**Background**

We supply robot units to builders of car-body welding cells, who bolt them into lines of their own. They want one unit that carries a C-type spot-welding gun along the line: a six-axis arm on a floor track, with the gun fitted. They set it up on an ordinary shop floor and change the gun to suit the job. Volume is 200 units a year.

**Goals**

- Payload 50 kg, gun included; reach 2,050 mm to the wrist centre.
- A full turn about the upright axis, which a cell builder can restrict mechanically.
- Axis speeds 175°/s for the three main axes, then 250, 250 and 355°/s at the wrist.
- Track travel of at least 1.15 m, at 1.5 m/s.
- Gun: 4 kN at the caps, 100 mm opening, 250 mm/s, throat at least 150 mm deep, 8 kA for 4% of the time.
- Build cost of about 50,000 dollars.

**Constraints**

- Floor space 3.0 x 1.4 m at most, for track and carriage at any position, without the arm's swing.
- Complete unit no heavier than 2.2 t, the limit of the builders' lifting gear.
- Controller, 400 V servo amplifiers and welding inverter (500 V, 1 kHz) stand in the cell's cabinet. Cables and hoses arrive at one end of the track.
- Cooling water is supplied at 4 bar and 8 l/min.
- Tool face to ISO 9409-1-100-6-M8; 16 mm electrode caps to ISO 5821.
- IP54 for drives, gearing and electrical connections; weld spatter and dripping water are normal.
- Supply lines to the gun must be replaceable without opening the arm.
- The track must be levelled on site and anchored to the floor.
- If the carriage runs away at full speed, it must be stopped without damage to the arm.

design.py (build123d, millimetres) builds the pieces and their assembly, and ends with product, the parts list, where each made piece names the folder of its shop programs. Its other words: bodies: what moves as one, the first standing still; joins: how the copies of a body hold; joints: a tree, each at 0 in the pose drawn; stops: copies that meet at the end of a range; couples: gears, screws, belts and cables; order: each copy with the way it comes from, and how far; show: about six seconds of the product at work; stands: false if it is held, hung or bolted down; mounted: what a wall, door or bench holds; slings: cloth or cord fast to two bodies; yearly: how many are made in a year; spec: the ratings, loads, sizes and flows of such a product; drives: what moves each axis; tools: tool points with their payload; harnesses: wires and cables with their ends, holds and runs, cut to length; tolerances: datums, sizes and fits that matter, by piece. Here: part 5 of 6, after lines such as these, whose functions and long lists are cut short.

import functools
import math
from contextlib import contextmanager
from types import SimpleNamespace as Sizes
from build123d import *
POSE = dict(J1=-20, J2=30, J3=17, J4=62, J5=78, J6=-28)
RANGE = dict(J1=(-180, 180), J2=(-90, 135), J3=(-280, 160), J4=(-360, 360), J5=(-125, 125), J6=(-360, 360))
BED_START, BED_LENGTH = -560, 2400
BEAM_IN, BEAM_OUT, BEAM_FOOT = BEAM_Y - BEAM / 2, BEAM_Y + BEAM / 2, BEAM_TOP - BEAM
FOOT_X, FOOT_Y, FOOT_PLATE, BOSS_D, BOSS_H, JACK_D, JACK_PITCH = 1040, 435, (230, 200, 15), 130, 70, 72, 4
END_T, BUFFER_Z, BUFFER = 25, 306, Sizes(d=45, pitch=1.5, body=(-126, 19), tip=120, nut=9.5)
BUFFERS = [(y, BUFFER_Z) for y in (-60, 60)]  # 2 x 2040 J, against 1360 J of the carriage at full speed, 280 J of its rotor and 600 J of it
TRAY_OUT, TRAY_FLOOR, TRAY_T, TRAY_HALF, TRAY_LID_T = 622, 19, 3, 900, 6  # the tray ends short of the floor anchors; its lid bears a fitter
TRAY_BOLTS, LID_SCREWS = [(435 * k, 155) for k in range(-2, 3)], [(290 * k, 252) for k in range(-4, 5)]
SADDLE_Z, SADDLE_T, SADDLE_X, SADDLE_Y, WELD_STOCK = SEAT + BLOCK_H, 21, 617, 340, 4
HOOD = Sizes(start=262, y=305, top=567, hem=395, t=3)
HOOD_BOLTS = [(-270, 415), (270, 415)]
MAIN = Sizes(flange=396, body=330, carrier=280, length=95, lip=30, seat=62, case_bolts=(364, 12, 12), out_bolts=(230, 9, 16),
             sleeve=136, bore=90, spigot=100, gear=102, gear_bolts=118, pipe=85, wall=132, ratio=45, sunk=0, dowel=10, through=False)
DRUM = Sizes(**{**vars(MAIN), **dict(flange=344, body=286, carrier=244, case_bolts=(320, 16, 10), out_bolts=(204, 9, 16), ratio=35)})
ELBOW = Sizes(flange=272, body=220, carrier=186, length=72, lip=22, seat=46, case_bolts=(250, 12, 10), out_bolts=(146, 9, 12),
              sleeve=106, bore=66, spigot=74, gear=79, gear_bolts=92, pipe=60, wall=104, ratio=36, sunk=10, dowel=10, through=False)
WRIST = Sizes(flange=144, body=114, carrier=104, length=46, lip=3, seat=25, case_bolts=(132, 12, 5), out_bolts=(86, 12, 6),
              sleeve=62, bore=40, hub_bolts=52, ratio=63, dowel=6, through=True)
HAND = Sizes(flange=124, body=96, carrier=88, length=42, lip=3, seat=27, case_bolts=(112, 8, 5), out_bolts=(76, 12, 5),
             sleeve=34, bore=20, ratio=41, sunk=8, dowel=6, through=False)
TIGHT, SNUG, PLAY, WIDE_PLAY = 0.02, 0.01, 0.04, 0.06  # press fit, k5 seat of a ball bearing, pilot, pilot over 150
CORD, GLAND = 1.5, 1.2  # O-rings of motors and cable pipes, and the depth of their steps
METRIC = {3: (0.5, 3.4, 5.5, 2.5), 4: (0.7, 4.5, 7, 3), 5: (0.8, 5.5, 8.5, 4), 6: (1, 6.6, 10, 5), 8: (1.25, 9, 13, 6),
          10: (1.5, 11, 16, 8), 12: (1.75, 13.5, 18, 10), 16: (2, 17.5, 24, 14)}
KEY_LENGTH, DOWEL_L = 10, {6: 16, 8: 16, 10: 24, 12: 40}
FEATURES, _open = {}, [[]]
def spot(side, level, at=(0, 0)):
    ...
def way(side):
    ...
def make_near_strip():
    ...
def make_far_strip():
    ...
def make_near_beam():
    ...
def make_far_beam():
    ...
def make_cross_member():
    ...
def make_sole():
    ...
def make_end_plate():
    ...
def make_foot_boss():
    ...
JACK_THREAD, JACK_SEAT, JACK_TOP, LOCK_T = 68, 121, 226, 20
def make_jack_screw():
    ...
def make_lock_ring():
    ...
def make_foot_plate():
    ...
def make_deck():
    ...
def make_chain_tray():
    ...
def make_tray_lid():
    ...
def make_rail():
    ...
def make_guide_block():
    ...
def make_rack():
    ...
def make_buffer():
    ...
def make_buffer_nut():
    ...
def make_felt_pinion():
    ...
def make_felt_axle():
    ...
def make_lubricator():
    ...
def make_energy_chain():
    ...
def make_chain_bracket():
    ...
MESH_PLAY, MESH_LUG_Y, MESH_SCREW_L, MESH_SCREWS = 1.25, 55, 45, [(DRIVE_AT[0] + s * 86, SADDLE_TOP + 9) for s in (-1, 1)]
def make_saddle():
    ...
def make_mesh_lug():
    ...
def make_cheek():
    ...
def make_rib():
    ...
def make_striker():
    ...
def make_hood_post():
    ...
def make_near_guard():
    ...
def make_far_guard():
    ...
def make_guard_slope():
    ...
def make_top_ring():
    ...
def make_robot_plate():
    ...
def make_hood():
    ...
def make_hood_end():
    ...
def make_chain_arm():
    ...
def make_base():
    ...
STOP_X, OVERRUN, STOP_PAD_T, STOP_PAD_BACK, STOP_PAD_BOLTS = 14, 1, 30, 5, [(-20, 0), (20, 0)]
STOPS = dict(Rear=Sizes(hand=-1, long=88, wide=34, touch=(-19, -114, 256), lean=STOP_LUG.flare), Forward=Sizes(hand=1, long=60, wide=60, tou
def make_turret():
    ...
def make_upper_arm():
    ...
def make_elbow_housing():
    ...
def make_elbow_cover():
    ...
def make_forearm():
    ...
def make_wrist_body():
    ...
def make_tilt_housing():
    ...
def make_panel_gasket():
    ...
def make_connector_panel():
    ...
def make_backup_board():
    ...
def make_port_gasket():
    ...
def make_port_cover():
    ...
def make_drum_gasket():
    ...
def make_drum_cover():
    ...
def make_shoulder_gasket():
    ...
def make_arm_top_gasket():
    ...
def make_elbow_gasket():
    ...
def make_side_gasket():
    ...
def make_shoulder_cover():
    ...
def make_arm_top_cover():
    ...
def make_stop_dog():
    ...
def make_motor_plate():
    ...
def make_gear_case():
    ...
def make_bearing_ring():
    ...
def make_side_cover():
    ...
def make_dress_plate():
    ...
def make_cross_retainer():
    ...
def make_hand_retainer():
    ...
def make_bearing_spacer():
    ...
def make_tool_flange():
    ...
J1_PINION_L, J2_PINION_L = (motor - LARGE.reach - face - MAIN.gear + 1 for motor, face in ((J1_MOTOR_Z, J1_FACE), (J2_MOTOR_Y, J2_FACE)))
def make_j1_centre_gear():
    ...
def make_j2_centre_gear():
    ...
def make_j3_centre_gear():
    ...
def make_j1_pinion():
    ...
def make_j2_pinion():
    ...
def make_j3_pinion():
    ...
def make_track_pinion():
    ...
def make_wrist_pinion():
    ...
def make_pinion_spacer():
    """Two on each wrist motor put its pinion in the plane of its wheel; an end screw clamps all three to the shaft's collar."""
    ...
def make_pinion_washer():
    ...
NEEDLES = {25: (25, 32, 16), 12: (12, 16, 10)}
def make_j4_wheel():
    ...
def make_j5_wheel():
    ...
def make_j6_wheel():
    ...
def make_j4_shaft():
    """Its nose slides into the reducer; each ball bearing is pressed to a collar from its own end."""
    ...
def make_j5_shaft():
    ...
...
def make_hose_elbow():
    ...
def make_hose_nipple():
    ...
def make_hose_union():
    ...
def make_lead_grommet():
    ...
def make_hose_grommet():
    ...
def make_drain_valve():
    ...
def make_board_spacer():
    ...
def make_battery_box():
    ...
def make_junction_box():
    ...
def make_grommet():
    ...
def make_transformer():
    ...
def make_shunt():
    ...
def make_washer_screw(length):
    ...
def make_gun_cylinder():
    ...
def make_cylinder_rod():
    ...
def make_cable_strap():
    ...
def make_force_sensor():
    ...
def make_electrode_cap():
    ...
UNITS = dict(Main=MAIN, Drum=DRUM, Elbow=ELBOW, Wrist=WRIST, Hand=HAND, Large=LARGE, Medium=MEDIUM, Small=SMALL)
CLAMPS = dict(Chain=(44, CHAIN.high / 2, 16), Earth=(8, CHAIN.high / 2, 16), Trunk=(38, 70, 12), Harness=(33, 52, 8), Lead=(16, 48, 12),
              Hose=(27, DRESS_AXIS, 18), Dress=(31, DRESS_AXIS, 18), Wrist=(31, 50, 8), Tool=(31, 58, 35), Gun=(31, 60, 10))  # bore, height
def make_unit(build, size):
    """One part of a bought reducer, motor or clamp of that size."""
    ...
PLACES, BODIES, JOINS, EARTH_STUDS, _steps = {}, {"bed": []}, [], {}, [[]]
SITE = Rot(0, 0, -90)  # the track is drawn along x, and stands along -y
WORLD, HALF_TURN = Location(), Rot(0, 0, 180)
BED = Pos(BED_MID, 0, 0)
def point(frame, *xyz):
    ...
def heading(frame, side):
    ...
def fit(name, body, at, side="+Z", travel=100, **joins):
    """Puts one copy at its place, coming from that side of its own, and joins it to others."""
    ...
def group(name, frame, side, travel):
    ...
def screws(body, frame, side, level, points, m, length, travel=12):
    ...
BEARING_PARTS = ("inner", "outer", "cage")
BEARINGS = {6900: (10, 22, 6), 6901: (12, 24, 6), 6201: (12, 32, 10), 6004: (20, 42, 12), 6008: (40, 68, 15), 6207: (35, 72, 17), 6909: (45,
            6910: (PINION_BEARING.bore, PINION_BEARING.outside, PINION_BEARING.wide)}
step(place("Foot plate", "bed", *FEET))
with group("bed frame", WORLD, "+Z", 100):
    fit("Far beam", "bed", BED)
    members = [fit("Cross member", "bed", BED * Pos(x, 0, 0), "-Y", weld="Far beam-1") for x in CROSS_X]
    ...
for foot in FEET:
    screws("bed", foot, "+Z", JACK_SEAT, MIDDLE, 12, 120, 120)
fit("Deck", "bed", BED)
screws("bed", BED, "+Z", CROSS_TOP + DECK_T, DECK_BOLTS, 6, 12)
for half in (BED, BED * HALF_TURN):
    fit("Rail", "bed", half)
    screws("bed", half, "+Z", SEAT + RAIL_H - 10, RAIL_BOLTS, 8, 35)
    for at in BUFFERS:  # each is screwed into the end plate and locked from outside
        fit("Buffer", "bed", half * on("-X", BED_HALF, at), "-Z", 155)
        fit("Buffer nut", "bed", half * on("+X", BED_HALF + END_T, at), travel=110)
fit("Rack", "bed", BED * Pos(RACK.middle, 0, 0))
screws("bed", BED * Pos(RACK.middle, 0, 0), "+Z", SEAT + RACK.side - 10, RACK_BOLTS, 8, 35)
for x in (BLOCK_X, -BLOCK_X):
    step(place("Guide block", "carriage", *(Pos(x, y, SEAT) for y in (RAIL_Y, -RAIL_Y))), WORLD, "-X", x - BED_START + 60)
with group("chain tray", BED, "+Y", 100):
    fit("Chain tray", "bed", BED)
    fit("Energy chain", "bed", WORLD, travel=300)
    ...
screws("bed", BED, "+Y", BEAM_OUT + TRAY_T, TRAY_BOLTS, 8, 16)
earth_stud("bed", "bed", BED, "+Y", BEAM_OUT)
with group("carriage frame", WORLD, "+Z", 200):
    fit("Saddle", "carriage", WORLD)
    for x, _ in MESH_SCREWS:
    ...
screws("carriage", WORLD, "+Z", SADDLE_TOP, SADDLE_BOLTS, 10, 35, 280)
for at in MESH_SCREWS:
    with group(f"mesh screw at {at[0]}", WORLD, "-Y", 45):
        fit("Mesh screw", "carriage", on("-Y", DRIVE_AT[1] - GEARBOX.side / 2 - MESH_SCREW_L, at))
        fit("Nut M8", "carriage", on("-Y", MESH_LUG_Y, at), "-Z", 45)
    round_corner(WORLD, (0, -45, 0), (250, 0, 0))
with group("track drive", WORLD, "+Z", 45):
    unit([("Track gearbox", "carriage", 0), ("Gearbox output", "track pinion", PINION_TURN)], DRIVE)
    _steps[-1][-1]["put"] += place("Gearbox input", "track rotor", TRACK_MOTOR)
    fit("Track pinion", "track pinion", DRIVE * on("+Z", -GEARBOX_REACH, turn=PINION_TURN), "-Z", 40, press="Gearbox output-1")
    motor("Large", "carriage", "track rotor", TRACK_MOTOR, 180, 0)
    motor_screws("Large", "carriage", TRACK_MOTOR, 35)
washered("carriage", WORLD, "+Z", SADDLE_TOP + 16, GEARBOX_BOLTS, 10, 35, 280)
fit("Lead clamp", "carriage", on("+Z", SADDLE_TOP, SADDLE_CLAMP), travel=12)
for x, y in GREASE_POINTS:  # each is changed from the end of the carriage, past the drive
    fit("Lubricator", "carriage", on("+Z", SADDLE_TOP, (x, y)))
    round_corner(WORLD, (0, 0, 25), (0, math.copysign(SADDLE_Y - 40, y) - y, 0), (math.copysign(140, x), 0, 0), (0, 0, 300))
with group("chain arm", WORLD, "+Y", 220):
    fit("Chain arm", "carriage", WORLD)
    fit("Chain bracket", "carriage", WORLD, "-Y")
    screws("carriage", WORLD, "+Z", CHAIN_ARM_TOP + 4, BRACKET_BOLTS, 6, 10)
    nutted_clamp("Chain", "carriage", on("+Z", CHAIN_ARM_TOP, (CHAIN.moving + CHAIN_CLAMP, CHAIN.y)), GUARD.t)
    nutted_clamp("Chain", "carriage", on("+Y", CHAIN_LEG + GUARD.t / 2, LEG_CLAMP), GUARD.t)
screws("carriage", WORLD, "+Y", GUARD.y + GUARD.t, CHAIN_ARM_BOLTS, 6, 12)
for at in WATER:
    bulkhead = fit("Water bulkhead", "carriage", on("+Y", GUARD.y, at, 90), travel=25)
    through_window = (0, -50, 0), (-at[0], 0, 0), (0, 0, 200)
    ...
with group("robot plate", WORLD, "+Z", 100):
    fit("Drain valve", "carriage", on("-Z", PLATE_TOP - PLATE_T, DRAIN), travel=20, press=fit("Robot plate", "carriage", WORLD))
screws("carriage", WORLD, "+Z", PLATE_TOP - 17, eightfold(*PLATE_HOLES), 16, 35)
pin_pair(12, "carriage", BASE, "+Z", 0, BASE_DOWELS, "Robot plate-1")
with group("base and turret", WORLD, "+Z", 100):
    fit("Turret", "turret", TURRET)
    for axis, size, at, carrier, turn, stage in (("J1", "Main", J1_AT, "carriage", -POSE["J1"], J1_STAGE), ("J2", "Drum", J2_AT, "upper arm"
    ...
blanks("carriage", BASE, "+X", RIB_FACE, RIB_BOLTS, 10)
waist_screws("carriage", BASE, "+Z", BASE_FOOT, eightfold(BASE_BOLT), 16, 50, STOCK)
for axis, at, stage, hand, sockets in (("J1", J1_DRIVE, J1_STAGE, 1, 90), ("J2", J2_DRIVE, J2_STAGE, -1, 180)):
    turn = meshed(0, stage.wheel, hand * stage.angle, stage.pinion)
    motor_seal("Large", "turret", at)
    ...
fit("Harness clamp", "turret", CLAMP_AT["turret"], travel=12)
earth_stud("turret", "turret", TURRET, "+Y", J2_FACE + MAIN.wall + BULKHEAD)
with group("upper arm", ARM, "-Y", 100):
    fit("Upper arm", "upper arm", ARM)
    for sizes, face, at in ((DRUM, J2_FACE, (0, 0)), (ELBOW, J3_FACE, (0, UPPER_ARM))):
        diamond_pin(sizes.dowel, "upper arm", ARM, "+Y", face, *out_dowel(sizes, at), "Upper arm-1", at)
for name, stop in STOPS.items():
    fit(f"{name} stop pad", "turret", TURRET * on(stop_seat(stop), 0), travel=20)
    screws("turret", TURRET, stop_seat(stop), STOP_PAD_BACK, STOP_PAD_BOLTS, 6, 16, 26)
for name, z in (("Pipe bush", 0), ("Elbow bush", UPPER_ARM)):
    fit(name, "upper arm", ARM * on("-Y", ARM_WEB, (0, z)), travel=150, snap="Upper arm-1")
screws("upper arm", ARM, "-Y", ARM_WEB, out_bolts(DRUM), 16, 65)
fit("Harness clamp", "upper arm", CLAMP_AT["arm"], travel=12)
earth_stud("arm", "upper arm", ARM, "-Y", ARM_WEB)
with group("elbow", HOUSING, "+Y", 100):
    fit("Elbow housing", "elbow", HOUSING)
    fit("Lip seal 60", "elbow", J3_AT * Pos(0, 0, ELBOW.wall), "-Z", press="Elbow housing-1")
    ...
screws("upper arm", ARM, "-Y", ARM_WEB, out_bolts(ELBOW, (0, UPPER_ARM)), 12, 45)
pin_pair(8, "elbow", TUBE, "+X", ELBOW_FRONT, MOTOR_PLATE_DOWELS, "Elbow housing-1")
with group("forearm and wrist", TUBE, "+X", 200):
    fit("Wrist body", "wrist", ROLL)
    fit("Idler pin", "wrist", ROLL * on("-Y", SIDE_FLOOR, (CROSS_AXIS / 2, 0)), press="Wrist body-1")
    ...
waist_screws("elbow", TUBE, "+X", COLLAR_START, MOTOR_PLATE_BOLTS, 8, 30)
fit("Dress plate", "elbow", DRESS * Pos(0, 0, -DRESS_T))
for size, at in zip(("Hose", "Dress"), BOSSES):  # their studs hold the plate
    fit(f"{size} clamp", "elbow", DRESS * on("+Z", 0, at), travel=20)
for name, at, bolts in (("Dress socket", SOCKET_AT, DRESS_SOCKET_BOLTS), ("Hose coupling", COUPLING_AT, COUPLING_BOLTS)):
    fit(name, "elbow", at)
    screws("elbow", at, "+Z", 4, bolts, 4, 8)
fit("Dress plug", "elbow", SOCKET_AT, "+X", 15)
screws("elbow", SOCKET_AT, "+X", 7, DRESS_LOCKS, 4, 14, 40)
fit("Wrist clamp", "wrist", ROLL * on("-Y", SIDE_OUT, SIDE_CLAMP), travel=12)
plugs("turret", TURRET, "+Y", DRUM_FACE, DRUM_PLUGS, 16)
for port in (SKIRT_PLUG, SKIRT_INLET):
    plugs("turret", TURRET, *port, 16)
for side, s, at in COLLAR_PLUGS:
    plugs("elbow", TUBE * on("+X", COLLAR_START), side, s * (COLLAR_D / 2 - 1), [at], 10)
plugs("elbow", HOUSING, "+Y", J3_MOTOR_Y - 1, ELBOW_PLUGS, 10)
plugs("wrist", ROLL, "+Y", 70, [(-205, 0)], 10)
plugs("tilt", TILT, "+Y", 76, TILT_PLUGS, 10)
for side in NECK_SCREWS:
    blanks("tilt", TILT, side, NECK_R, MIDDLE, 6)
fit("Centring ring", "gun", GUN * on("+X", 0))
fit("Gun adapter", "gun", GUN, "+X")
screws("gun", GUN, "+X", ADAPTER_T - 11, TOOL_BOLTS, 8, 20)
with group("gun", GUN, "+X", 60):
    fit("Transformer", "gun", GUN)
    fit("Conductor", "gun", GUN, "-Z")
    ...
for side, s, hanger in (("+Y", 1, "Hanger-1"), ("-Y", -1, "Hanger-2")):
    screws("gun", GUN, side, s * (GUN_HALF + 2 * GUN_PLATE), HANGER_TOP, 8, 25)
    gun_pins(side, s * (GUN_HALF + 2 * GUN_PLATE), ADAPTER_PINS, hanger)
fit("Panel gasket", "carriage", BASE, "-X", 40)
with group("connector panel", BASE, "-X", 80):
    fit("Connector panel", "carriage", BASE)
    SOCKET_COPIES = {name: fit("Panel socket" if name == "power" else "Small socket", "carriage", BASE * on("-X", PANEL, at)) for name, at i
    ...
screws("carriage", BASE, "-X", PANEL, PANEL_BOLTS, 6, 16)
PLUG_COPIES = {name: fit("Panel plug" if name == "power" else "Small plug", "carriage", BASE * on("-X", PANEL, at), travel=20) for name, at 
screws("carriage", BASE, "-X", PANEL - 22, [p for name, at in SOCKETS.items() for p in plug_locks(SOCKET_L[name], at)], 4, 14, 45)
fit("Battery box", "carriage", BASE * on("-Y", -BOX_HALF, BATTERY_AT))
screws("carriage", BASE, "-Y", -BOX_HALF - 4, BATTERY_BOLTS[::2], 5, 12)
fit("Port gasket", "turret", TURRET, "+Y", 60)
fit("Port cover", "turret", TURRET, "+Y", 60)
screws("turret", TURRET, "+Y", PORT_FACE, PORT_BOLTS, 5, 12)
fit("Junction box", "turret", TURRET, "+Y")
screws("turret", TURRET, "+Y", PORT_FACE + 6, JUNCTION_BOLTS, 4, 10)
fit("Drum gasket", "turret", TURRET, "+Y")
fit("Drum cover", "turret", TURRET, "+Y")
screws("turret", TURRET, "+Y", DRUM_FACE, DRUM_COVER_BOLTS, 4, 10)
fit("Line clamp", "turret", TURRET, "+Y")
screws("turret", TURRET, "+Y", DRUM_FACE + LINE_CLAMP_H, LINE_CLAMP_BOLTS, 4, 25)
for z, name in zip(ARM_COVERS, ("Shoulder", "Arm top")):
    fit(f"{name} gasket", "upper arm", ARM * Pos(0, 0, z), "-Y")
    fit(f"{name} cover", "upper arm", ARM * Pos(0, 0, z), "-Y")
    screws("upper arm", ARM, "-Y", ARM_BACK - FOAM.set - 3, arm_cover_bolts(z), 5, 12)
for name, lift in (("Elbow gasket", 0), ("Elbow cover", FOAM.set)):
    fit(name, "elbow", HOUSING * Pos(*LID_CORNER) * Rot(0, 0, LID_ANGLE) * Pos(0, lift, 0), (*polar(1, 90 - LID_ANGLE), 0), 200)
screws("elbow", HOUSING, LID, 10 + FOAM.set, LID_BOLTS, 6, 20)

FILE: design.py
with group("hood", WORLD, "+X", 400):
    fit("Hood end", "carriage", WORLD, "+X", weld=fit("Hood", "carriage", WORLD))
screws("carriage", WORLD, "+X", SADDLE_X + HOOD.t, HOOD_BOLTS, 8, 16)
fit("Tray lid", "bed", BED, "+X", BED_LENGTH)  # it slides in under the carriage from the track's end
screws("bed", BED, "+Y", BEAM_OUT + TRAY_LID_T, LID_SCREWS, 8, 20)

if __name__ == "__main__":
    assembly = Compound(children=[
        *[SITE * at * make_foot_plate() for at in PLACES["Foot plate"]],  # Foot plate
        SITE * PLACES["Far beam"][0] * make_far_beam(),  # Far beam-1
        *[SITE * at * make_cross_member() for at in PLACES["Cross member"]],  # Cross member
        SITE * PLACES["Near beam"][0] * make_near_beam(),  # Near beam-1
        *[SITE * at * make_sole() for at in PLACES["Sole"]],  # Sole
        *[SITE * at * make_foot_boss() for at in PLACES["Foot boss"]],  # Foot boss
        SITE * PLACES["Far strip"][0] * make_far_strip(),  # Far strip-1
        *[SITE * at * make_end_plate() for at in PLACES["End plate"]],  # End plate
        SITE * PLACES["Near strip"][0] * make_near_strip(),  # Near strip-1
        *[SITE * at * make_jack_screw() for at in PLACES["Jack screw"]],  # Jack screw
        *[SITE * at * make_lock_ring() for at in PLACES["Lock ring"]],  # Lock ring
        SITE * PLACES["Deck"][0] * make_deck(),  # Deck-1
        *[SITE * at * make_rail() for at in PLACES["Rail"]],  # Rail
        *[SITE * at * make_buffer() for at in PLACES["Buffer"]],  # Buffer
        *[SITE * at * make_buffer_nut() for at in PLACES["Buffer nut"]],  # Buffer nut
        SITE * PLACES["Rack"][0] * make_rack(),  # Rack-1
        *[SITE * at * make_guide_block() for at in PLACES["Guide block"]],  # Guide block
        SITE * PLACES["Chain tray"][0] * make_chain_tray(),  # Chain tray-1
        SITE * PLACES["Energy chain"][0] * make_energy_chain(),  # Energy chain-1
        *[SITE * at * make_lock_nut(6) for at in PLACES["Lock nut M6"]],  # Lock nut M6
        *[SITE * at * make_unit(clamp, "Chain") for at in PLACES["Chain clamp"]],  # Chain clamp
        *[SITE * at * make_lock_nut(8) for at in PLACES["Lock nut M8"]],  # Lock nut M8
        SITE * PLACES["Earth clamp"][0] * make_unit(clamp, "Earth"),  # Earth clamp-1
        *[SITE * at * make_washer(8.4, 15, WASHER_T) for at in PLACES["Toothed washer"]],  # Toothed washer
        *[SITE * at * make_screw(8, 14) for at in PLACES["Earth stud"]],  # Earth stud
        SITE * PLACES["Saddle"][0] * make_saddle(),  # Saddle-1
        *[SITE * at * make_mesh_lug() for at in PLACES["Mesh lug"]],  # Mesh lug
        *[SITE * at * make_striker() for at in PLACES["Striker"]],  # Striker
        *[SITE * at * make_rib() for at in PLACES["Rib"]],  # Rib
        *[SITE * at * make_hood_post() for at in PLACES["Hood post"]],  # Hood post
        *[SITE * at * make_cheek() for at in PLACES["Cheek"]],  # Cheek
        *[SITE * at * make_guard_slope() for at in PLACES["Guard slope"]],  # Guard slope
        SITE * PLACES["Far guard"][0] * make_far_guard(),  # Far guard-1
        SITE * PLACES["Near guard"][0] * make_near_guard(),  # Near guard-1
        SITE * PLACES["Top ring"][0] * make_top_ring(),  # Top ring-1
        SITE * PLACES["Felt axle"][0] * make_felt_axle(),  # Felt axle-1
        SITE * PLACES["Felt pinion"][0] * make_felt_pinion(),  # Felt pinion-1
        *[SITE * at * make_mesh_screw() for at in PLACES["Mesh screw"]],  # Mesh screw
        *[SITE * at * make_nut(8) for at in PLACES["Nut M8"]],  # Nut M8
        SITE * PLACES["Track gearbox"][0] * make_track_gearbox(),  # Track gearbox-1
        SITE * PLACES["Gearbox output"][0] * make_gearbox_output(),  # Gearbox output-1
        SITE * PLACES["Gearbox input"][0] * make_gearbox_input(),  # Gearbox input-1
        SITE * PLACES["Track pinion"][0] * make_track_pinion(),  # Track pinion-1
        *[SITE * at * make_unit(motor_case, "Large") for at in PLACES["Large motor"]],  # Large motor
        *[SITE * at * make_unit(motor_rotor, "Large") for at in PLACES["Large rotor"]],  # Large rotor
        *[SITE * at * make_washer(10.5, 18, PLAIN_T) for at in PLACES["Washer M10"]],  # Washer M10
        SITE * PLACES["Lead clamp"][0] * make_unit(clamp, "Lead"),  # Lead clamp-1
        *[SITE * at * make_lubricator() for at in PLACES["Lubricator"]],  # Lubricator
        SITE * PLACES["Chain arm"][0] * make_chain_arm(),  # Chain arm-1
        SITE * PLACES["Chain bracket"][0] * make_chain_bracket(),  # Chain bracket-1
        SITE * PLACES["Robot plate"][0] * make_robot_plate(),  # Robot plate-1
        SITE * PLACES["Drain valve"][0] * make_drain_valve(),  # Drain valve-1
        SITE * PLACES["Dowel 12"][0] * make_dowel(12, DOWEL_L[12]),  # Dowel 12-1
        SITE * PLACES["Diamond pin 12"][0] * make_diamond_pin(12),  # Diamond pin 12-1
        SITE * PLACES["Turret"][0] * make_turret(),  # Turret-1
        *[SITE * at * make_lip_seal(85) for at in PLACES["Lip seal 85"]],  # Lip seal 85
        SITE * PLACES["Main reducer case"][0] * make_unit(reducer_case, "Main"),  # Main reducer case-1
        SITE * PLACES["Main reducer carrier"][0] * make_unit(reducer_carrier, "Main"),  # Main reducer carrier-1
        SITE * PLACES["Main reducer input"][0] * make_unit(reducer_input, "Main"),  # Main reducer input-1
        SITE * PLACES["Main O-ring"][0] * make_o_ring(*seal_size(MAIN)),  # Main O-ring-1
        SITE * PLACES["J1 centre gear"][0] * make_j1_centre_gear(),  # J1 centre gear-1
        *[SITE * at * make_o_ring(105, CORD) for at in PLACES["O-ring 105"]],  # O-ring 105
        *[SITE * at * make_cable_pipe() for at in PLACES["Cable pipe"]],  # Cable pipe
        *[SITE * at * make_diamond_pin(10) for at in PLACES["Diamond pin 10"]],  # Diamond pin 10
        SITE * PLACES["Drum reducer case"][0] * make_unit(reducer_case, "Drum"),  # Drum reducer case-1
        SITE * PLACES["Drum reducer carrier"][0] * make_unit(reducer_carrier, "Drum"),  # Drum reducer carrier-1
        SITE * PLACES["Drum reducer input"][0] * make_unit(reducer_input, "Drum"),  # Drum reducer input-1
        SITE * PLACES["Drum O-ring"][0] * make_o_ring(*seal_size(DRUM)),  # Drum O-ring-1
        SITE * PLACES["J2 centre gear"][0] * make_j2_centre_gear(),  # J2 centre gear-1
        SITE * PLACES["Stop dog"][0] * make_stop_dog(),  # Stop dog-1
        SITE * PLACES["Base"][0] * make_base(),  # Base-1
        SITE * PLACES["Trunk clamp"][0] * make_unit(clamp, "Trunk"),  # Trunk clamp-1
        *[SITE * at * make_pipe_bush() for at in PLACES["Pipe bush"]],  # Pipe bush
        SITE * PLACES["Lead grommet"][0] * make_lead_grommet(),  # Lead grommet-1
        *[SITE * at * make_o_ring(110, CORD) for at in PLACES["O-ring 110"]],  # O-ring 110
        SITE * PLACES["J1 pinion"][0] * make_j1_pinion(),  # J1 pinion-1
        SITE * PLACES["J2 pinion"][0] * make_j2_pinion(),  # J2 pinion-1
        SITE * PLACES["Bearing 6910 inner"][0] * make_bearing_part(*BEARINGS[6910], "inner"),  # Bearing 6910 inner-1
        SITE * PLACES["Bearing 6910 outer"][0] * make_bearing_part(*BEARINGS[6910], "outer"),  # Bearing 6910 outer-1
        SITE * PLACES["Bearing 6910 cage"][0] * make_bearing_part(*BEARINGS[6910], "cage"),  # Bearing 6910 cage-1
        *[SITE * at * make_unit(clamp, "Harness") for at in PLACES["Harness clamp"]],  # Harness clamp
        SITE * PLACES["Upper arm"][0] * make_upper_arm(),  # Upper arm-1
        SITE * PLACES["Rear stop pad"][0] * make_stop_pad(STOPS["Rear"]),  # Rear stop pad-1
        SITE * PLACES["Forward stop pad"][0] * make_stop_pad(STOPS["Forward"]),  # Forward stop pad-1
        SITE * PLACES["Elbow bush"][0] * make_elbow_bush(),  # Elbow bush-1
        SITE * PLACES["Elbow housing"][0] * make_elbow_housing(),  # Elbow housing-1
        SITE * PLACES["Lip seal 60"][0] * make_lip_seal(60),  # Lip seal 60-1
        SITE * PLACES["Elbow reducer case"][0] * make_unit(reducer_case, "Elbow"),  # Elbow reducer case-1
        SITE * PLACES["Elbow reducer carrier"][0] * make_unit(reducer_carrier, "Elbow"),  # Elbow reducer carrier-1
        SITE * PLACES["Elbow reducer input"][0] * make_unit(reducer_input, "Elbow"),  # Elbow reducer input-1

        SITE * PLACES["Elbow O-ring"][0] * make_o_ring(*seal_size(ELBOW)),  # Elbow O-ring-1
        SITE * PLACES["J3 centre gear"][0] * make_j3_centre_gear(),  # J3 centre gear-1
        SITE * PLACES["O-ring 80"][0] * make_o_ring(80, CORD),  # O-ring 80-1
        SITE * PLACES["Elbow pipe"][0] * make_elbow_pipe(),  # Elbow pipe-1
        SITE * PLACES["Medium motor"][0] * make_unit(motor_case, "Medium"),  # Medium motor-1
        SITE * PLACES["Medium rotor"][0] * make_unit(motor_rotor, "Medium"),  # Medium rotor-1
        SITE * PLACES["J3 pinion"][0] * make_j3_pinion(),  # J3 pinion-1
        *[SITE * at * make_plug(5, 6) for at in PLACES["Set screw M5"]],  # Set screw M5
        SITE * PLACES["Grommet"][0] * make_grommet(),  # Grommet-1
        SITE * PLACES["Dowel 8"][0] * make_dowel(8, DOWEL_L[8]),  # Dowel 8-1
        *[SITE * at * make_diamond_pin(8) for at in PLACES["Diamond pin 8"]],  # Diamond pin 8
        SITE * PLACES["Wrist body"][0] * make_wrist_body(),  # Wrist body-1
        SITE * PLACES["Idler pin"][0] * make_idler_pin(),  # Idler pin-1
        SITE * PLACES["J5 shaft"][0] * make_j5_shaft(),  # J5 shaft-1
        *[SITE * at * make_bush(*NEEDLES[12]) for at in PLACES["Needle bearing 12"]],  # Needle bearing 12
        *[SITE * at * make_key(3) for at in PLACES["Key 3"]],  # Key 3
        *[SITE * at * make_large_mitre() for at in PLACES["Large mitre"]],  # Large mitre
        *[SITE * at * make_bearing_part(*BEARINGS[6207], "inner") for at in PLACES["Bearing 6207 inner"]],  # Bearing 6207 inner
        *[SITE * at * make_bearing_part(*BEARINGS[6207], "outer") for at in PLACES["Bearing 6207 outer"]],  # Bearing 6207 outer
        *[SITE * at * make_bearing_part(*BEARINGS[6207], "cage") for at in PLACES["Bearing 6207 cage"]],  # Bearing 6207 cage
        SITE * PLACES["J6 shaft"][0] * make_j6_shaft(),  # J6 shaft-1
        *[SITE * at * make_bush(12, 26, 3 - PLAY) for at in PLACES["Thrust bearing"]],  # Thrust bearing
        *[SITE * at * make_small_mitre() for at in PLACES["Small mitre"]],  # Small mitre
        SITE * PLACES["Bearing spacer"][0] * make_bearing_spacer(),  # Bearing spacer-1
        SITE * PLACES["Cross sleeve"][0] * make_cross_sleeve(),  # Cross sleeve-1
        SITE * PLACES["Gear spacer"][0] * make_gear_spacer(),  # Gear spacer-1
        *[SITE * at * make_key(4) for at in PLACES["Key 4"]],  # Key 4
        *[SITE * at * make_spindle() for at in PLACES["Spindle"]],  # Spindle
        *[SITE * at * make_bearing_part(*BEARINGS[6901], "inner") for at in PLACES["Bearing 6901 inner"]],  # Bearing 6901 inner
        *[SITE * at * make_bearing_part(*BEARINGS[6901], "outer") for at in PLACES["Bearing 6901 outer"]],  # Bearing 6901 outer
        *[SITE * at * make_bearing_part(*BEARINGS[6901], "cage") for at in PLACES["Bearing 6901 cage"]],  # Bearing 6901 cage
        SITE * PLACES["Cross retainer"][0] * make_cross_retainer(),  # Cross retainer-1
        SITE * PLACES["Dowel 6"][0] * make_dowel(6, DOWEL_L[6]),  # Dowel 6-1
        *[SITE * at * make_diamond_pin(6) for at in PLACES["Diamond pin 6"]],  # Diamond pin 6
        *[SITE * at * make_unit(reducer_case, "Wrist") for at in PLACES["Wrist reducer case"]],  # Wrist reducer case
        *[SITE * at * make_unit(reducer_carrier, "Wrist") for at in PLACES["Wrist reducer carrier"]],  # Wrist reducer carrier
        *[SITE * at * make_unit(reducer_input, "Wrist") for at in PLACES["Wrist reducer input"]],  # Wrist reducer input
        *[SITE * at * make_o_ring(*seal_size(WRIST)) for at in PLACES["Wrist O-ring"]],  # Wrist O-ring
        SITE * PLACES["Tilt housing"][0] * make_tilt_housing(),  # Tilt housing-1
        SITE * PLACES["Hand shaft"][0] * make_hand_shaft(),  # Hand shaft-1
        *[SITE * at * make_bearing_part(*BEARINGS[6004], "inner") for at in PLACES["Bearing 6004 inner"]],  # Bearing 6004 inner
        *[SITE * at * make_bearing_part(*BEARINGS[6004], "outer") for at in PLACES["Bearing 6004 outer"]],  # Bearing 6004 outer
        *[SITE * at * make_bearing_part(*BEARINGS[6004], "cage") for at in PLACES["Bearing 6004 cage"]],  # Bearing 6004 cage
        SITE * PLACES["Hand retainer"][0] * make_hand_retainer(),  # Hand retainer-1
        SITE * PLACES["Hand reducer case"][0] * make_unit(reducer_case, "Hand"),  # Hand reducer case-1
        SITE * PLACES["Hand reducer carrier"][0] * make_unit(reducer_carrier, "Hand"),  # Hand reducer carrier-1
        SITE * PLACES["Hand reducer input"][0] * make_unit(reducer_input, "Hand"),  # Hand reducer input-1
        SITE * PLACES["Hand O-ring"][0] * make_o_ring(*seal_size(HAND)),  # Hand O-ring-1
        SITE * PLACES["Tool flange"][0] * make_tool_flange(),  # Tool flange-1
        SITE * PLACES["Tilt sleeve"][0] * make_tilt_sleeve(),  # Tilt sleeve-1
        *[SITE * at * make_j5_side_gear() for at in PLACES["J5 side gear"]],  # J5 side gear
        *[SITE * at * make_idler() for at in PLACES["Idler"]],  # Idler
        *[SITE * at * make_bearing_part(*BEARINGS[6201], "inner") for at in PLACES["Bearing 6201 inner"]],  # Bearing 6201 inner
        *[SITE * at * make_bearing_part(*BEARINGS[6201], "outer") for at in PLACES["Bearing 6201 outer"]],  # Bearing 6201 outer
        *[SITE * at * make_bearing_part(*BEARINGS[6201], "cage") for at in PLACES["Bearing 6201 cage"]],  # Bearing 6201 cage
        *[SITE * at * make_idler_spacer() for at in PLACES["Idler spacer"]],  # Idler spacer
        *[SITE * at * make_j6_side_gear() for at in PLACES["J6 side gear"]],  # J6 side gear
        SITE * PLACES["Side gasket"][0] * make_side_gasket(),  # Side gasket-1
        SITE * PLACES["Side cover"][0] * make_side_cover(),  # Side cover-1
        SITE * PLACES["J4 shaft"][0] * make_j4_shaft(),  # J4 shaft-1
        *[SITE * at * make_bush(*NEEDLES[25]) for at in PLACES["Needle bearing 25"]],  # Needle bearing 25
        SITE * PLACES["Bearing 6008 inner"][0] * make_bearing_part(*BEARINGS[6008], "inner"),  # Bearing 6008 inner-1
        SITE * PLACES["Bearing 6008 outer"][0] * make_bearing_part(*BEARINGS[6008], "outer"),  # Bearing 6008 outer-1
        SITE * PLACES["Bearing 6008 cage"][0] * make_bearing_part(*BEARINGS[6008], "cage"),  # Bearing 6008 cage-1
        SITE * PLACES["Forearm"][0] * make_forearm(),  # Forearm-1
        SITE * PLACES["Bearing ring"][0] * make_bearing_ring(),  # Bearing ring-1
        SITE * PLACES["Bearing 6909 inner"][0] * make_bearing_part(*BEARINGS[6909], "inner"),  # Bearing 6909 inner-1
        SITE * PLACES["Bearing 6909 outer"][0] * make_bearing_part(*BEARINGS[6909], "outer"),  # Bearing 6909 outer-1
        SITE * PLACES["Bearing 6909 cage"][0] * make_bearing_part(*BEARINGS[6909], "cage"),  # Bearing 6909 cage-1
        SITE * PLACES["J4 wheel"][0] * make_j4_wheel(),  # J4 wheel-1
        SITE * PLACES["J5 wheel"][0] * make_j5_wheel(),  # J5 wheel-1
        SITE * PLACES["J6 wheel"][0] * make_j6_wheel(),  # J6 wheel-1
        SITE * PLACES["Gear case"][0] * make_gear_case(),  # Gear case-1
        SITE * PLACES["Motor plate"][0] * make_motor_plate(),  # Motor plate-1
        SITE * PLACES["Bearing 6900 inner"][0] * make_bearing_part(*BEARINGS[6900], "inner"),  # Bearing 6900 inner-1
        SITE * PLACES["Bearing 6900 outer"][0] * make_bearing_part(*BEARINGS[6900], "outer"),  # Bearing 6900 outer-1
        SITE * PLACES["Bearing 6900 cage"][0] * make_bearing_part(*BEARINGS[6900], "cage"),  # Bearing 6900 cage-1
        *[SITE * at * make_o_ring(70, CORD) for at in PLACES["O-ring 70"]],  # O-ring 70
        *[SITE * at * make_unit(motor_case, "Small") for at in PLACES["Small motor"]],  # Small motor
        *[SITE * at * make_unit(motor_rotor, "Small") for at in PLACES["Small rotor"]],  # Small rotor
        *[SITE * at * make_bush(*CAGE) for at in PLACES["Motor cage"]],  # Motor cage
        *[SITE * at * make_pinion_spacer() for at in PLACES["Pinion spacer"]],  # Pinion spacer
        *[SITE * at * make_wrist_pinion() for at in PLACES["Wrist pinion"]],  # Wrist pinion
        *[SITE * at * make_pinion_washer() for at in PLACES["Pinion washer"]],  # Pinion washer
        SITE * PLACES["Hose clamp"][0] * make_unit(clamp, "Hose"),  # Hose clamp-1
        SITE * PLACES["Dress clamp"][0] * make_unit(clamp, "Dress"),  # Dress clamp-1
        SITE * PLACES["Dress plate"][0] * make_dress_plate(),  # Dress plate-1
        SITE * PLACES["Dress socket"][0] * make_dress_socket(),  # Dress socket-1
        SITE * PLACES["Hose coupling"][0] * make_hose_coupling(),  # Hose coupling-1
        SITE * PLACES["Dress plug"][0] * make_dress_plug(),  # Dress plug-1
        SITE * PLACES["Wrist clamp"][0] * make_unit(clamp, "Wrist"),  # Wrist clamp-1
        *[SITE * at * make_plug(16, 10) for at in PLACES["Grease plug M16"]],  # Grease plug M16
        *[SITE * at * make_plug(10, 10) for at in PLACES["Grease plug M10"]],  # Grease plug M10
        SITE * PLACES["Centring ring"][0] * make_centring_ring(),  # Centring ring-1
        SITE * PLACES["Gun adapter"][0] * make_gun_adapter(),  # Gun adapter-1
        SITE * PLACES["Transformer"][0] * make_transformer(),  # Transformer-1
        SITE * PLACES["Gun clamp"][0] * make_unit(clamp, "Gun"),  # Gun clamp-1
        SITE * PLACES["Conductor"][0] * make_conductor(),  # Conductor-1
        *[SITE * at * make_washer(8.4, 16, PLAIN_T) for at in PLACES["Washer M8"]],  # Washer M8
        SITE * PLACES["Fixed arm"][0] * make_fixed_arm(),  # Fixed arm-1
        SITE * PLACES["Tip tube"][0] * make_tip_tube(),  # Tip tube-1
        SITE * PLACES["Cooling tube"][0] * make_cooling_tube(),  # Cooling tube-1
        *[SITE * at * make_water_cup() for at in PLACES["Water cup"]],  # Water cup
        *[SITE * at * make_hose_union() for at in PLACES["Hose union"]],  # Hose union
        SITE * PLACES["Return tube"][0] * make_return_tube(),  # Return tube-1
        *[SITE * at * make_tip_cover() for at in PLACES["Tip cover"]],  # Tip cover
        *[SITE * at * make_washer(4.3, 12, KEEPER_T) for at in PLACES["Keeper washer"]],  # Keeper washer
        SITE * PLACES["Fixed electrode"][0] * make_fixed_electrode(),  # Fixed electrode-1
        *[SITE * at * make_electrode_cap() for at in PLACES["Electrode cap"]],  # Electrode cap
        SITE * PLACES["Force sensor"][0] * make_force_sensor(),  # Force sensor-1
        SITE * PLACES["Ceramic dowel"][0] * make_dowel(10, DOWEL_L[10]),  # Ceramic dowel-1
        SITE * PLACES["Ceramic diamond pin"][0] * make_diamond_pin(10),  # Ceramic diamond pin-1
        SITE * PLACES["Arm insulator"][0] * make_arm_insulator(),  # Arm insulator-1
        SITE * PLACES["Arm block"][0] * make_arm_block(),  # Arm block-1
        *[SITE * at * make_guide_bush() for at in PLACES["Guide bush"]],  # Guide bush
        SITE * PLACES["Rod wiper"][0] * make_bush(ROD_D, BUSH_D, WIPER_L),  # Rod wiper-1
        *[SITE * at * make_bolt_sleeve() for at in PLACES["Bolt sleeve"]],  # Bolt sleeve
        SITE * PLACES["Pressure pad"][0] * make_pressure_pad(),  # Pressure pad-1
        SITE * PLACES["Pressure plate"][0] * make_pressure_plate(),  # Pressure plate-1
        SITE * PLACES["Gun cylinder"][0] * make_gun_cylinder(),  # Gun cylinder-1
        SITE * PLACES["Cylinder rod"][0] * make_cylinder_rod(),  # Cylinder rod-1
        SITE * PLACES["Rod insulator"][0] * make_rod_insulator(),  # Rod insulator-1
        SITE * PLACES["Electrode holder"][0] * make_electrode_holder(),  # Electrode holder-1
        SITE * PLACES["Rod sleeve"][0] * make_rod_sleeve(),  # Rod sleeve-1
        SITE * PLACES["Washer M6"][0] * make_washer(6.4, 12, PLAIN_T),  # Washer M6-1
        SITE * PLACES["Electrode shank"][0] * make_electrode_shank(),  # Electrode shank-1
        SITE * PLACES["Shank rib"][0] * make_shank_rib(),  # Shank rib-1
        SITE * PLACES["Water tube"][0] * make_water_tube(),  # Water tube-1
        *[SITE * at * make_hose_nipple() for at in PLACES["Hose nipple"]],  # Hose nipple
        SITE * PLACES["Moving electrode"][0] * make_moving_electrode(),  # Moving electrode-1
        *[SITE * at * make_cable_strap() for at in PLACES["Cable strap"]],  # Cable strap
        SITE * PLACES["Current rod"][0] * make_current_rod(),  # Current rod-1
        SITE * PLACES["Rod clamp"][0] * make_rod_clamp(),  # Rod clamp-1
        SITE * PLACES["Shunt"][0] * make_shunt(),  # Shunt-1
        *[SITE * at * make_washer_screw(SHUNT_SCREW_L["Terminal screw"]) for at in PLACES["Terminal screw"]],  # Terminal screw
        *[SITE * at * make_washer_screw(SHUNT_SCREW_L["Shunt screw"]) for at in PLACES["Shunt screw"]],  # Shunt screw
        *[SITE * at * make_side_plate() for at in PLACES["Side plate"]],  # Side plate
        SITE * PLACES["Water manifold"][0] * make_water_manifold(),  # Water manifold-1
        *[SITE * at * make_hose_fitting() for at in PLACES["Hose fitting"]],  # Hose fitting
        *[SITE * at * make_hose_elbow() for at in PLACES["Hose elbow"]],  # Hose elbow
        *[SITE * at * make_hanger() for at in PLACES["Hanger"]],  # Hanger
        *[SITE * at * make_pull_dowel() for at in PLACES["Pull dowel"]],  # Pull dowel
        SITE * PLACES["Tool clamp"][0] * make_unit(clamp, "Tool"),  # Tool clamp-1
        SITE * PLACES["Panel gasket"][0] * make_panel_gasket(),  # Panel gasket-1
        SITE * PLACES["Connector panel"][0] * make_connector_panel(),  # Connector panel-1
        SITE * PLACES["Panel socket"][0] * make_panel_socket(),  # Panel socket-1
        *[SITE * at * make_small_socket() for at in PLACES["Small socket"]],  # Small socket
        SITE * PLACES["Hose grommet"][0] * make_hose_grommet(),  # Hose grommet-1
        SITE * PLACES["Panel stud"][0] * make_screw(8, 25),  # Panel stud-1
        *[SITE * at * make_nut(8, EARTH_NUT_T) for at in PLACES["Earth nut"]],  # Earth nut
        *[SITE * at * make_water_bulkhead() for at in PLACES["Water bulkhead"]],  # Water bulkhead
        *[SITE * at * make_nut(16) for at in PLACES["Nut M16"]],  # Nut M16
        *[SITE * at * make_hose_fork() for at in PLACES["Hose fork"]],  # Hose fork
        *[SITE * at * make_board_spacer() for at in PLACES["Board spacer"]],  # Board spacer
        SITE * PLACES["Backup board"][0] * make_backup_board(),  # Backup board-1
        SITE * PLACES["Panel plug"][0] * make_panel_plug(),  # Panel plug-1
        *[SITE * at * make_small_plug() for at in PLACES["Small plug"]],  # Small plug
        SITE * PLACES["Battery box"][0] * make_battery_box(),  # Battery box-1
        SITE * PLACES["Port gasket"][0] * make_port_gasket(),  # Port gasket-1
        SITE * PLACES["Port cover"][0] * make_port_cover(),  # Port cover-1
        SITE * PLACES["Junction box"][0] * make_junction_box(),  # Junction box-1
        SITE * PLACES["Drum gasket"][0] * make_drum_gasket(),  # Drum gasket-1
        SITE * PLACES["Drum cover"][0] * make_drum_cover(),  # Drum cover-1
        SITE * PLACES["Line clamp"][0] * make_line_clamp(),  # Line clamp-1
        SITE * PLACES["Shoulder gasket"][0] * make_shoulder_gasket(),  # Shoulder gasket-1
        SITE * PLACES["Shoulder cover"][0] * make_shoulder_cover(),  # Shoulder cover-1
        SITE * PLACES["Arm top gasket"][0] * make_arm_top_gasket(),  # Arm top gasket-1
        SITE * PLACES["Arm top cover"][0] * make_arm_top_cover(),  # Arm top cover-1
        SITE * PLACES["Elbow gasket"][0] * make_elbow_gasket(),  # Elbow gasket-1
        SITE * PLACES["Elbow cover"][0] * make_elbow_cover(),  # Elbow cover-1
        SITE * PLACES["Hood"][0] * make_hood(),  # Hood-1
        SITE * PLACES["Hood end"][0] * make_hood_end(),  # Hood end-1
        SITE * PLACES["Tray lid"][0] * make_tray_lid(),  # Tray lid-1
        *[SITE * at * make_button_screw(6) for at in PLACES["Button screw M6"]],  # Button screw M6
        *[SITE * at * make_button_screw(10) for at in PLACES["Button screw M10"]],  # Button screw M10
        *[SITE * at * make_screw(12, 120) for at in PLACES["Screw M12x120"]],  # Screw M12x120
        *[SITE * at * make_screw(6, 12) for at in PLACES["Screw M6x12"]],  # Screw M6x12
        *[SITE * at * make_screw(8, 35) for at in PLACES["Screw M8x35"]],  # Screw M8x35
        *[SITE * at * make_screw(8, 16) for at in PLACES["Screw M8x16"]],  # Screw M8x16
        *[SITE * at * make_screw(6, 16) for at in PLACES["Screw M6x16"]],  # Screw M6x16
        *[SITE * at * make_screw(10, 35) for at in PLACES["Screw M10x35"]],  # Screw M10x35
        *[SITE * at * make_screw(6, 10) for at in PLACES["Screw M6x10"]],  # Screw M6x10
        *[SITE * at * make_screw(16, 35) for at in PLACES["Screw M16x35"]],  # Screw M16x35
        *[SITE * at * make_screw(6, 20) for at in PLACES["Screw M6x20"]],  # Screw M6x20
        *[SITE * at * make_screw(12, 50) for at in PLACES["Screw M12x50"]],  # Screw M12x50
        *[SITE * at * make_screw(10, 50) for at in PLACES["Screw M10x50"]],  # Screw M10x50
        *[SITE * at * make_screw(12, 65) for at in PLACES["Screw M12x65"]],  # Screw M12x65
        *[SITE * at * make_screw(16, 50) for at in PLACES["Screw M16x50"]],  # Screw M16x50
        *[SITE * at * make_screw(8, 30) for at in PLACES["Screw M8x30"]],  # Screw M8x30
        *[SITE * at * make_screw(16, 65) for at in PLACES["Screw M16x65"]],  # Screw M16x65
        *[SITE * at * make_screw(10, 30) for at in PLACES["Screw M10x30"]],  # Screw M10x30
        *[SITE * at * make_screw(8, 25) for at in PLACES["Screw M8x25"]],  # Screw M8x25
        *[SITE * at * make_screw(12, 45) for at in PLACES["Screw M12x45"]],  # Screw M12x45
        *[SITE * at * make_screw(3, 8) for at in PLACES["Screw M3x8"]],  # Screw M3x8
        *[SITE * at * make_screw(6, 40) for at in PLACES["Screw M6x40"]],  # Screw M6x40
        *[SITE * at * make_screw(5, 25) for at in PLACES["Screw M5x25"]],  # Screw M5x25
        *[SITE * at * make_screw(5, 16) for at in PLACES["Screw M5x16"]],  # Screw M5x16
        *[SITE * at * make_screw(5, 20) for at in PLACES["Screw M5x20"]],  # Screw M5x20
        *[SITE * at * make_screw(4, 12) for at in PLACES["Screw M4x12"]],  # Screw M4x12
        *[SITE * at * make_screw(4, 16) for at in PLACES["Screw M4x16"]],  # Screw M4x16
        *[SITE * at * make_screw(8, 80) for at in PLACES["Screw M8x80"]],  # Screw M8x80
        *[SITE * at * make_screw(5, 12) for at in PLACES["Screw M5x12"]],  # Screw M5x12
        *[SITE * at * make_screw(8, 20) for at in PLACES["Screw M8x20"]],  # Screw M8x20
        *[SITE * at * make_screw(4, 14) for at in PLACES["Screw M4x14"]],  # Screw M4x14
        *[SITE * at * make_screw(4, 6) for at in PLACES["Screw M4x6"]],  # Screw M4x6
        *[SITE * at * make_screw(4, 10) for at in PLACES["Screw M4x10"]],  # Screw M4x10
        *[SITE * at * make_screw(10, 60) for at in PLACES["Screw M10x60"]],  # Screw M10x60
        *[SITE * at * make_screw(6, 25) for at in PLACES["Screw M6x25"]],  # Screw M6x25
        *[SITE * at * make_screw(4, 25) for at in PLACES["Screw M4x25"]],  # Screw M4x25
        *[SITE * at * make_screw(10, 25) for at in PLACES["Screw M10x25"]],  # Screw M10x25
        SITE * PLACES["Screw M8x90"][0] * make_screw(8, 90),  # Screw M8x90-1
        *[SITE * at * make_screw(4, 8) for at in PLACES["Screw M4x8"]],  # Screw M4x8
        *[SITE * at * make_screw(3, 6) for at in PLACES["Screw M3x6"]],  # Screw M3x6
    ])

# ================================================================ product
YELLOW, GREY, BLACK = "#f5dc14 paint", "#c9cacc paint", "#26272a paint"
S235, A356, GEAR_STEEL, AL7075 = "mild steel S235", "aluminium A356", "case-hardening steel 16MnCr5", "aluminium 7075-T6"
MADE = [
    (S235, GREY, "Near beam, Far beam, Near strip, Far strip, Cross member, Sole, Foot boss, Chain tray, Saddle, Mesh lug, Cheek, Rib, Striker, Hood post, Near guard, Far guard, Guard slope, Top ring, Hood, Hood end, Chain arm"),
    ("structural steel S355", GREY, "End plate"),
    (S235, "#a9aaac paint", "Deck, Tray lid"),
    (S235, "zinc steel", "Robot plate, Foot plate, Pressure plate"),
    ("steel C45", "zinc steel", "Jack screw"),
    ("steel C45", "blackened steel", "Lock ring, Bearing ring, Tool flange, Centring ring, Cable pipe, Elbow pipe, Bearing spacer, Pinion spacer, Idler spacer, Gear spacer"),
    (S235, "blackened steel", "Cross retainer, Hand retainer, Pinion washer"),
    ("ductile iron", BLACK, "Base"),
    ("ductile iron", YELLOW, "Turret, Upper arm"),
    (A356, YELLOW, "Elbow housing, Elbow cover, Forearm, Wrist body, Tilt housing"),  # T6, since they take the reducers' screws; the cover stays as cast
    ("aluminium 6061-T6", YELLOW, "Motor plate, Gear case, Side cover"),
    (S235, YELLOW, "Drum cover, Shoulder cover, Arm top cover, Stop dog, Dress plate"),
    (S235, BLACK, "Connector panel, Port cover"),
    (GEAR_STEEL, "steel", "J1 centre gear, J2 centre gear, J3 centre gear, J1 pinion, J2 pinion, J3 pinion, Track pinion, Wrist pinion, J4 wheel, J5 wheel, J6 wheel, J5 side gear, J6 side gear, Idler"),
    ("alloy steel 42CrMo4", "steel", "J4 shaft, J5 shaft, J6 shaft, Cross sleeve, Tilt sleeve, Spindle, Hand shaft, Idler pin"),
    (AL7075, "aluminium", "Gun adapter, Hanger, Side plate, Arm block, Water manifold"),
    # the electrodes and the arm are CuCr1Zr
    ("copper", "copper", "Fixed arm, Cooling tube, Return tube, Water cup, Tip tube, Conductor, Rod clamp, Electrode holder, Current rod, Electrode shank, Shank rib, Water tube, Moving electrode, Fixed electrode"),
    ("phenolic laminate", "#f5dc14 plastic", "Tip cover"),
    ("acetal (POM)", "black plastic", "Cable strap, Pipe bush, Elbow bush"),
    ("phenolic laminate", "brown plastic", "Guide bush, Rod insulator, Rod sleeve, Arm insulator, Pressure pad, Bolt sleeve"),
    ("foam", "black rubber", "Panel gasket, Port gasket, Drum gasket, Shoulder gasket, Arm top gasket, Elbow gasket"),  # closed-cell EPDM
    ("rubber NBR", "black rubber", "Side gasket"),
    ("FR4", "green", "Backup board"),
]

def threads(make, size=None):
    """The tapped holes and studs of a bought piece."""
    make_unit(make, size) if size else make()
    for f in FEATURES[(make, size) if size else make.__name__]:
        if f.kind == "stud":
            yield {"male": True, "d": f.d, "pitch": METRIC[f.d][0], "from": [0, 0, 0], "to": [0, 0, -f.length]}
        for at in f.points if f.kind == "thread" else []:
            mouth = spot(f.side, f.level, at)
            yield {"male": False, "d": f.d, "pitch": METRIC[f.d][0], "from": list(mouth), "to": list(mouth - way(f.side) * f.depth)}


def bought(name, finish, grams, make=None, size=None, **more):
    return {"bought": name, "finish": finish, "grams": grams, **({"threads": threads(make, size)} if make else {}), **more}


def buffer_thread(male, z0, z1):
    return {"male": male, "d": BUFFER.d, "pitch": BUFFER.pitch, "from": [0, 0, z0], "to": [0, 0, z1]}


PIECES = {name: {"folder": name.lower().replace(" ", "_"), "material": material, "finish": finish} for material, finish, names in MADE for name in names.split(", ")}
for name, male, z0, z1 in (("Jack screw", True, JACK_THREAD, JACK_TOP - 30), ("Foot boss", False, 0, BOSS_H), ("Lock ring", False, 0, LOCK_T)):
    PIECES[name]["threads"] = [{"male": male, "d": JACK_D, "pitch": JACK_PITCH, "from": [0, 0, z0], "to": [0, 0, z1]}]
PIECES["End plate"]["threads"] = [{"male": False, "d": BUFFER.d, "pitch": BUFFER.pitch, "from": [0, y, z], "to": [END_T, y, z]} for y, z in BUFFERS]
for size, name, masses in (("Main", "hollow two-stage cycloidal reducer 45:1, 3200 N m, with main bearings and oil seal", (35000, 21000, 4000)),
                           ("Drum", "hollow two-stage cycloidal reducer 35:1, 3000 N m, with main bearings and oil seal", (27000, 15000, 4000)),
                           ("Elbow", "hollow two-stage cycloidal reducer 36:1, 1200 N m, with main bearings and oil seal", (12000, 6500, 1800)),
                           ("Wrist", "hollow cycloidal reducer 63:1, 250 N m, with crossed-roller bearing and oil seal", (1600, 1700, 400)),
                           ("Hand", "cycloidal reducer 41:1, 160 N m, with crossed-roller bearing and oil seal", (1100, 1500, 150))):
    for part, make, grams in zip(("case", "carrier", "input"), (reducer_case, reducer_carrier, reducer_input), masses):
        PIECES[f"{size} reducer {part}"] = bought(name, "blackened steel" if part == "case" else "steel", grams, make, size)
for size, name, masses in (("Large", "5 kW, 28 N m at stall, to 4000 rpm", (17000, 5000)), ("Medium", "2.5 kW, 11 N m at stall, to 4000 rpm", (7500, 2000)),
                           ("Small", "1 kW, 3.4 N m at stall, to 5000 rpm", (2900, 700))):
    name = f"AC servomotor 400 V {name}, with 24 V spring brake, absolute encoder and shaft seal"
    PIECES[f"{size} motor"], PIECES[f"{size} rotor"] = bought(name, BLACK, masses[0]), bought(name, "steel", masses[1], motor_rotor, size)
PIECES["Motor cage"] = bought(PIECES["Small motor"]["bought"], "steel", 10)
for size, (bore, *_) in CLAMPS.items():
    PIECES[f"{size} clamp"] = bought(f"rubber-lined cable clamp {bore} mm on an M8 stud", "zinc steel", 2 * bore, clamp, size)
for number in BEARINGS:
    PIECES.update({f"Bearing {number} {part}": {"bought": f"deep-groove ball bearing {number}" + "-2RS" * (number in (6008, 6909)) + " C3", "finish": "steel"} for part in BEARING_PARTS})
PIECES.update({name: {"bought": "ISO4762 " + name.split()[1], "finish": "blackened steel"} for name in PLACES if name.startswith("Screw")})
PIECES.update({f"{size} O-ring": {"bought": "ORING {}x{}".format(*seal_size(UNITS[size])), "material": "rubber NBR"} for size in ("Main", "Drum", "Elbow", "Wrist", "Hand")})
PIECES.update({name: {"bought": f"ORING {name.split()[1]}x{CORD}", "material": "rubber NBR"} for name in PLACES if name.startswith("O-ring")})
GREASER = "felt lubricating pinion module 3, 18 teeth, on a hollow axle M8"
GUIDE, PLANETARY, CYLINDER = "profile rail guide size 35 with flange blocks, wipers and top grease ports", "right-angle planetary gearbox 10:1, 300 N m", "servo cylinder 400 V 1 kW with roller screw, brake and encoder, 4 kN, stroke 115"
PIECES.update({
    "Rail": bought(GUIDE, "steel", 14900), "Guide block": bought(GUIDE, "steel", 2000, make_guide_block),
    "Rack": bought("rack module 3, 29 x 29, induction hardened and ground", "steel", 11400),
    "Felt pinion": bought(GREASER, "dark grey plastic", 25, material="felt"), "Felt axle": bought(GREASER, "zinc steel", 65, make_felt_axle),
    "Lubricator": bought("gas-driven single-point lubricator 125 ml, set to 12 months, with M8 adapter", "white plastic", 190, make_lubricator),
    "Buffer": bought("hydraulic safety shock absorber M45 x 1.5, stroke 75, 2040 J, with damping for 1120 J at 1.5 m/s", "blackened steel", 1600, threads=[buffer_thread(True, *BUFFER.body)]),
    "Buffer nut": bought("lock ring M45 x 1.5", "blackened steel", 70, threads=[buffer_thread(False, 0, BUFFER.nut)]),
    **{f"{name} stop pad": bought(f"buffer pad {stop.long} x {stop.wide} x {STOP_PAD_T}, cast urethane 95 Shore A on a steel back", "#d9b62a plastic", grams, material="TPU")
       for (name, stop), grams in zip(STOPS.items(), (195, 240))},
    "Energy chain": bought("energy chain 46 x 78 inside, R 90, with its fixed end", "black plastic", 1900, material="PA6-GF30"),
    "Chain bracket": bought("end bracket 46 x 78 for the energy chain", "black plastic", 55, material="PA6-GF30"),
    "Track gearbox": bought(PLANETARY, BLACK, 13700, make_track_gearbox), "Gearbox output": bought(PLANETARY, "steel", 2900), "Gearbox input": bought(PLANETARY, "steel", 600),
    "Small mitre": bought("mitre gear module 2, 18 teeth, hardened and lapped", "steel", 55), "Large mitre": bought("mitre gear module 2, 32 teeth, hardened and lapped", "steel", 210),
    "Needle bearing 12": bought("needle bearing HK1210", "steel", 5), "Needle bearing 25": bought("needle bearing HK2516", "steel", 27),
    "Thrust bearing": bought("needle thrust bearing AXK1226 with washer AS1226", "steel", 6),
    "Set screw M5": {"bought": "ISO4026 M5x6", "finish": "blackened steel"}, "Lock nut M6": {"bought": "ISO7040 M6"}, "Lock nut M8": {"bought": "ISO7040 M8"},
    "Toothed washer": bought("toothed lock washer DIN 6798 A 8.4", "zinc steel", 1),
    "Washer M6": {"bought": "ISO7089 M6"}, "Washer M8": {"bought": "ISO7089 M8"}, "Washer M10": bought("small washer ISO 7092, 10.5 x 18 x 1.6", "zinc steel", 2),
    "Lip seal 85": bought("lip seal 85 x 100 x 10", "black rubber", 30, material="rubber NBR"), "Lip seal 60": bought("lip seal 60 x 75 x 10", "black rubber", 20, material="rubber NBR"),
    "Key 3": bought("parallel key DIN 6885 A 3x3x10", "steel", 0.7), "Key 4": bought("parallel key DIN 6885 A 4x4x10", "steel", 1),
    "Mesh screw": {"bought": f"ISO4017 M8x{MESH_SCREW_L}"}, "Nut M8": {"bought": "ISO4035 M8"}, "Nut M16": {"bought": "ISO4035 M16"},
    "Earth stud": {"bought": "ISO4762 M8x14", "finish": "brass"}, "Panel stud": {"bought": "ISO4762 M8x25", "finish": "brass"}, "Earth nut": {"bought": "ISO4032 M8", "finish": "brass"},
    **{f"Dowel {d}": {"bought": f"ISO2338 {d}x{length}"} for d, length in DOWEL_L.items() if f"Dowel {d}" in PLACES},
    **{f"Diamond pin {d}": bought(f"hardened diamond locating pin {d} x {length}, shank p6, head f7", "steel", grams) for (d, length), grams in zip(DOWEL_L.items(), (3, 5, 12, 28))},
    "Grease plug M16": bought("screw plug M16 x 10, hexagon socket", "zinc steel", 13, threads=[{"male": True, "d": 16, "pitch": 2, "from": [0, 0, 0], "to": [0, 0, -10]}]),
    "Grease plug M10": {"bought": "ISO4026 M10x10", "finish": "blackened steel"},
    "Panel socket": bought("heavy-duty modular panel socket size 16B, keyed: two modules 4 x 40 A 830 V, one 20 x 16 A 500 V, one 17 x 10 A 160 V", "dark grey plastic", 260, make_panel_socket),
    "Small socket": bought("heavy-duty modular panel socket size 10B, keyed, for 2 x 70 A 1000 V and earth or 42 signals", "dark grey plastic", 190, make_small_socket),
    "Panel plug": bought("heavy-duty modular plug size 16B in a side-entry hood, screw-locked: 8 x 40 A, 20 x 16 A and 17 x 10 A", "dark grey plastic", 330),
    "Small plug": bought("heavy-duty modular plug size 10B in a side-entry hood, screw-locked", "dark grey plastic", 240),
    "Dress socket": bought("heavy-duty modular socket in a surface housing with gland, IP65: 2 x 70 A 1000 V and earth, 20 x 16 A 500 V", "dark grey plastic", 260, make_dress_socket),
    "Dress plug": bought("heavy-duty modular plug in a top-entry hood, screw-locked, IP65: 2 x 70 A 1000 V and earth, 20 x 16 A 500 V", "dark grey plastic", 220),
    "Hose coupling": bought("push-in coupling block for four 8 mm hoses, brass cartridges", "black plastic", 90),
    "Line clamp": bought("twin push-in parking block for 6 mm lines", "#f5dc14 plastic", 20),
    "Water bulkhead": bought("push-in bulkhead elbow 12 mm, M16", "brass", 90, make_water_bulkhead),
    "Hose fitting": bought("push-in fitting 10 mm, M16, nickel-plated brass, with sealing ring", "chrome", 35, make_hose_fitting),
    "Hose elbow": bought("push-in twin elbow 2 x 8 mm, M16, nickel-plated brass, with sealing ring", "chrome", 60, make_hose_elbow),
    "Hose fork": bought("push-in Y piece 2 x 8 mm on a 12 mm stem, nickel-plated brass", "chrome", 40),
    "Hose nipple": bought("push-in fitting 6 mm, M8, nickel-plated brass, with sealing ring", "chrome", 10, make_hose_nipple),
    "Hose union": bought("push-in union 6 mm, nickel-plated brass, with toothed collets and seals", "chrome", 14),
    "Board spacer": bought("hexagon spacer M3 x 10, male and female", "brass", 2, make_board_spacer),
    "Battery box": bought("battery box 6 V with four alkaline C cells, 0.5 A fuse and gasket", "black plastic", 420),
    "Junction box": bought("motor junction box with sockets, user couplings and gasket", BLACK, 900),
    "Grommet": bought("oval membrane grommet 76 x 34", "black rubber", 10, material="rubber NBR"),  # the membrane that closes round the bundle isn't drawn
    "Hose grommet": bought("snap-in sealing grommet 30 for four 8 mm lines", "black rubber", 9, material="rubber NBR"),
    "Drain valve": bought("push-in duckbill drain valve 25", "black rubber", 9, material="rubber NBR"),
    "Lead grommet": bought("ribbed push-in grommet 16 x 8", "black rubber", 3, material="rubber NBR"),
    "Transformer": bought("medium-frequency welding transformer 500 V 45 kVA, 55:1, with rectifier and thermostat, water-cooled", "#8f9294 paint", 16000, make_transformer),
    "Gun cylinder": bought(CYLINDER, YELLOW, 7000, make_gun_cylinder), "Cylinder rod": bought(CYLINDER, "chrome", 1200, make_cylinder_rod),
    "Shunt": bought("laminated shunt 50 x 10 x 250 of 0.2 copper foils, with press-welded ends", "copper", 1090, material="copper", flexible=True),
    **{name: bought(f"socket screw M8 x {length} with captive washer, ISO 10644", "blackened steel", 9 + length // 3,
                    threads=[{"male": True, "d": 8, "pitch": METRIC[8][0], "from": [0, 0, 0], "to": [0, 0, PLAIN_T - length]}]) for name, length in SHUNT_SCREW_L.items()},
    "Rod wiper": bought("double-lip wiper ring 20 x 25 x 4", "black rubber", 2, material="rubber NBR"),
    "Ceramic dowel": bought("zirconia dowel pin 10 m6 x 24", "white plastic", 11), "Pull dowel": bought("hardened dowel pin with puller thread ISO 8735, 6 m6 x 20", "steel", 4),
    "Ceramic diamond pin": bought("zirconia diamond locating pin 10 x 24, shank p6, head f7", "white plastic", 9),
    "Keeper washer": bought(f"copper washer 4.3 x 12 x {KEEPER_T}", "copper", 3),
    **{f"Button screw M{m}": {"bought": f"ISO7380 M{m}x{length}", "finish": "zinc steel" if m == 6 else "blackened steel"} for m, length in BUTTON_L.items()},
    "Force sensor": bought("bolt-on strain sensor 24 V", YELLOW, 60),
    "Electrode cap": bought("electrode cap ISO 5821 F1-16-20, CuCr1Zr", "copper", 24),
})


def hinge(name, on_body, moves, frame, side="+Z", xyz=(0, 0, 0)):
    limits = {"range": [limit - POSE[name] for limit in RANGE[name]]} if name in RANGE else {}
    return {"name": name, "type": "hinge", "on": on_body, "moves": moves, "at": point(frame, *xyz), "axis": heading(frame, side), **limits}


def shaft(name, on_body, frame, z=0):
    return hinge(name, on_body, name, frame, xyz=(0, 0, z))


def coupled(name, on_body, frame, z, axis):
    """The wrist is a differential: this shaft also turns with an earlier axis. That share is listed as a hinge of its own, at a bearing's cage, and the two add up"""
    return shaft(f"{name} by {axis}", on_body, frame, z), shaft(name, f"{name} by {axis}", frame, z)


def couple(follows, drive, ratio, *between, **more):
    return {"follows": follows, "drive": drive, "ratio": ratio, "between": list(between), **more}


def drive(joint, size, k, rated, peak, speed, **more):
    return {"joint": joint, "by": [f"{size} motor-{k}", f"{size} rotor-{k}"], "rated": rated, "peak": peak, "speed": speed, "brake": True, **more}
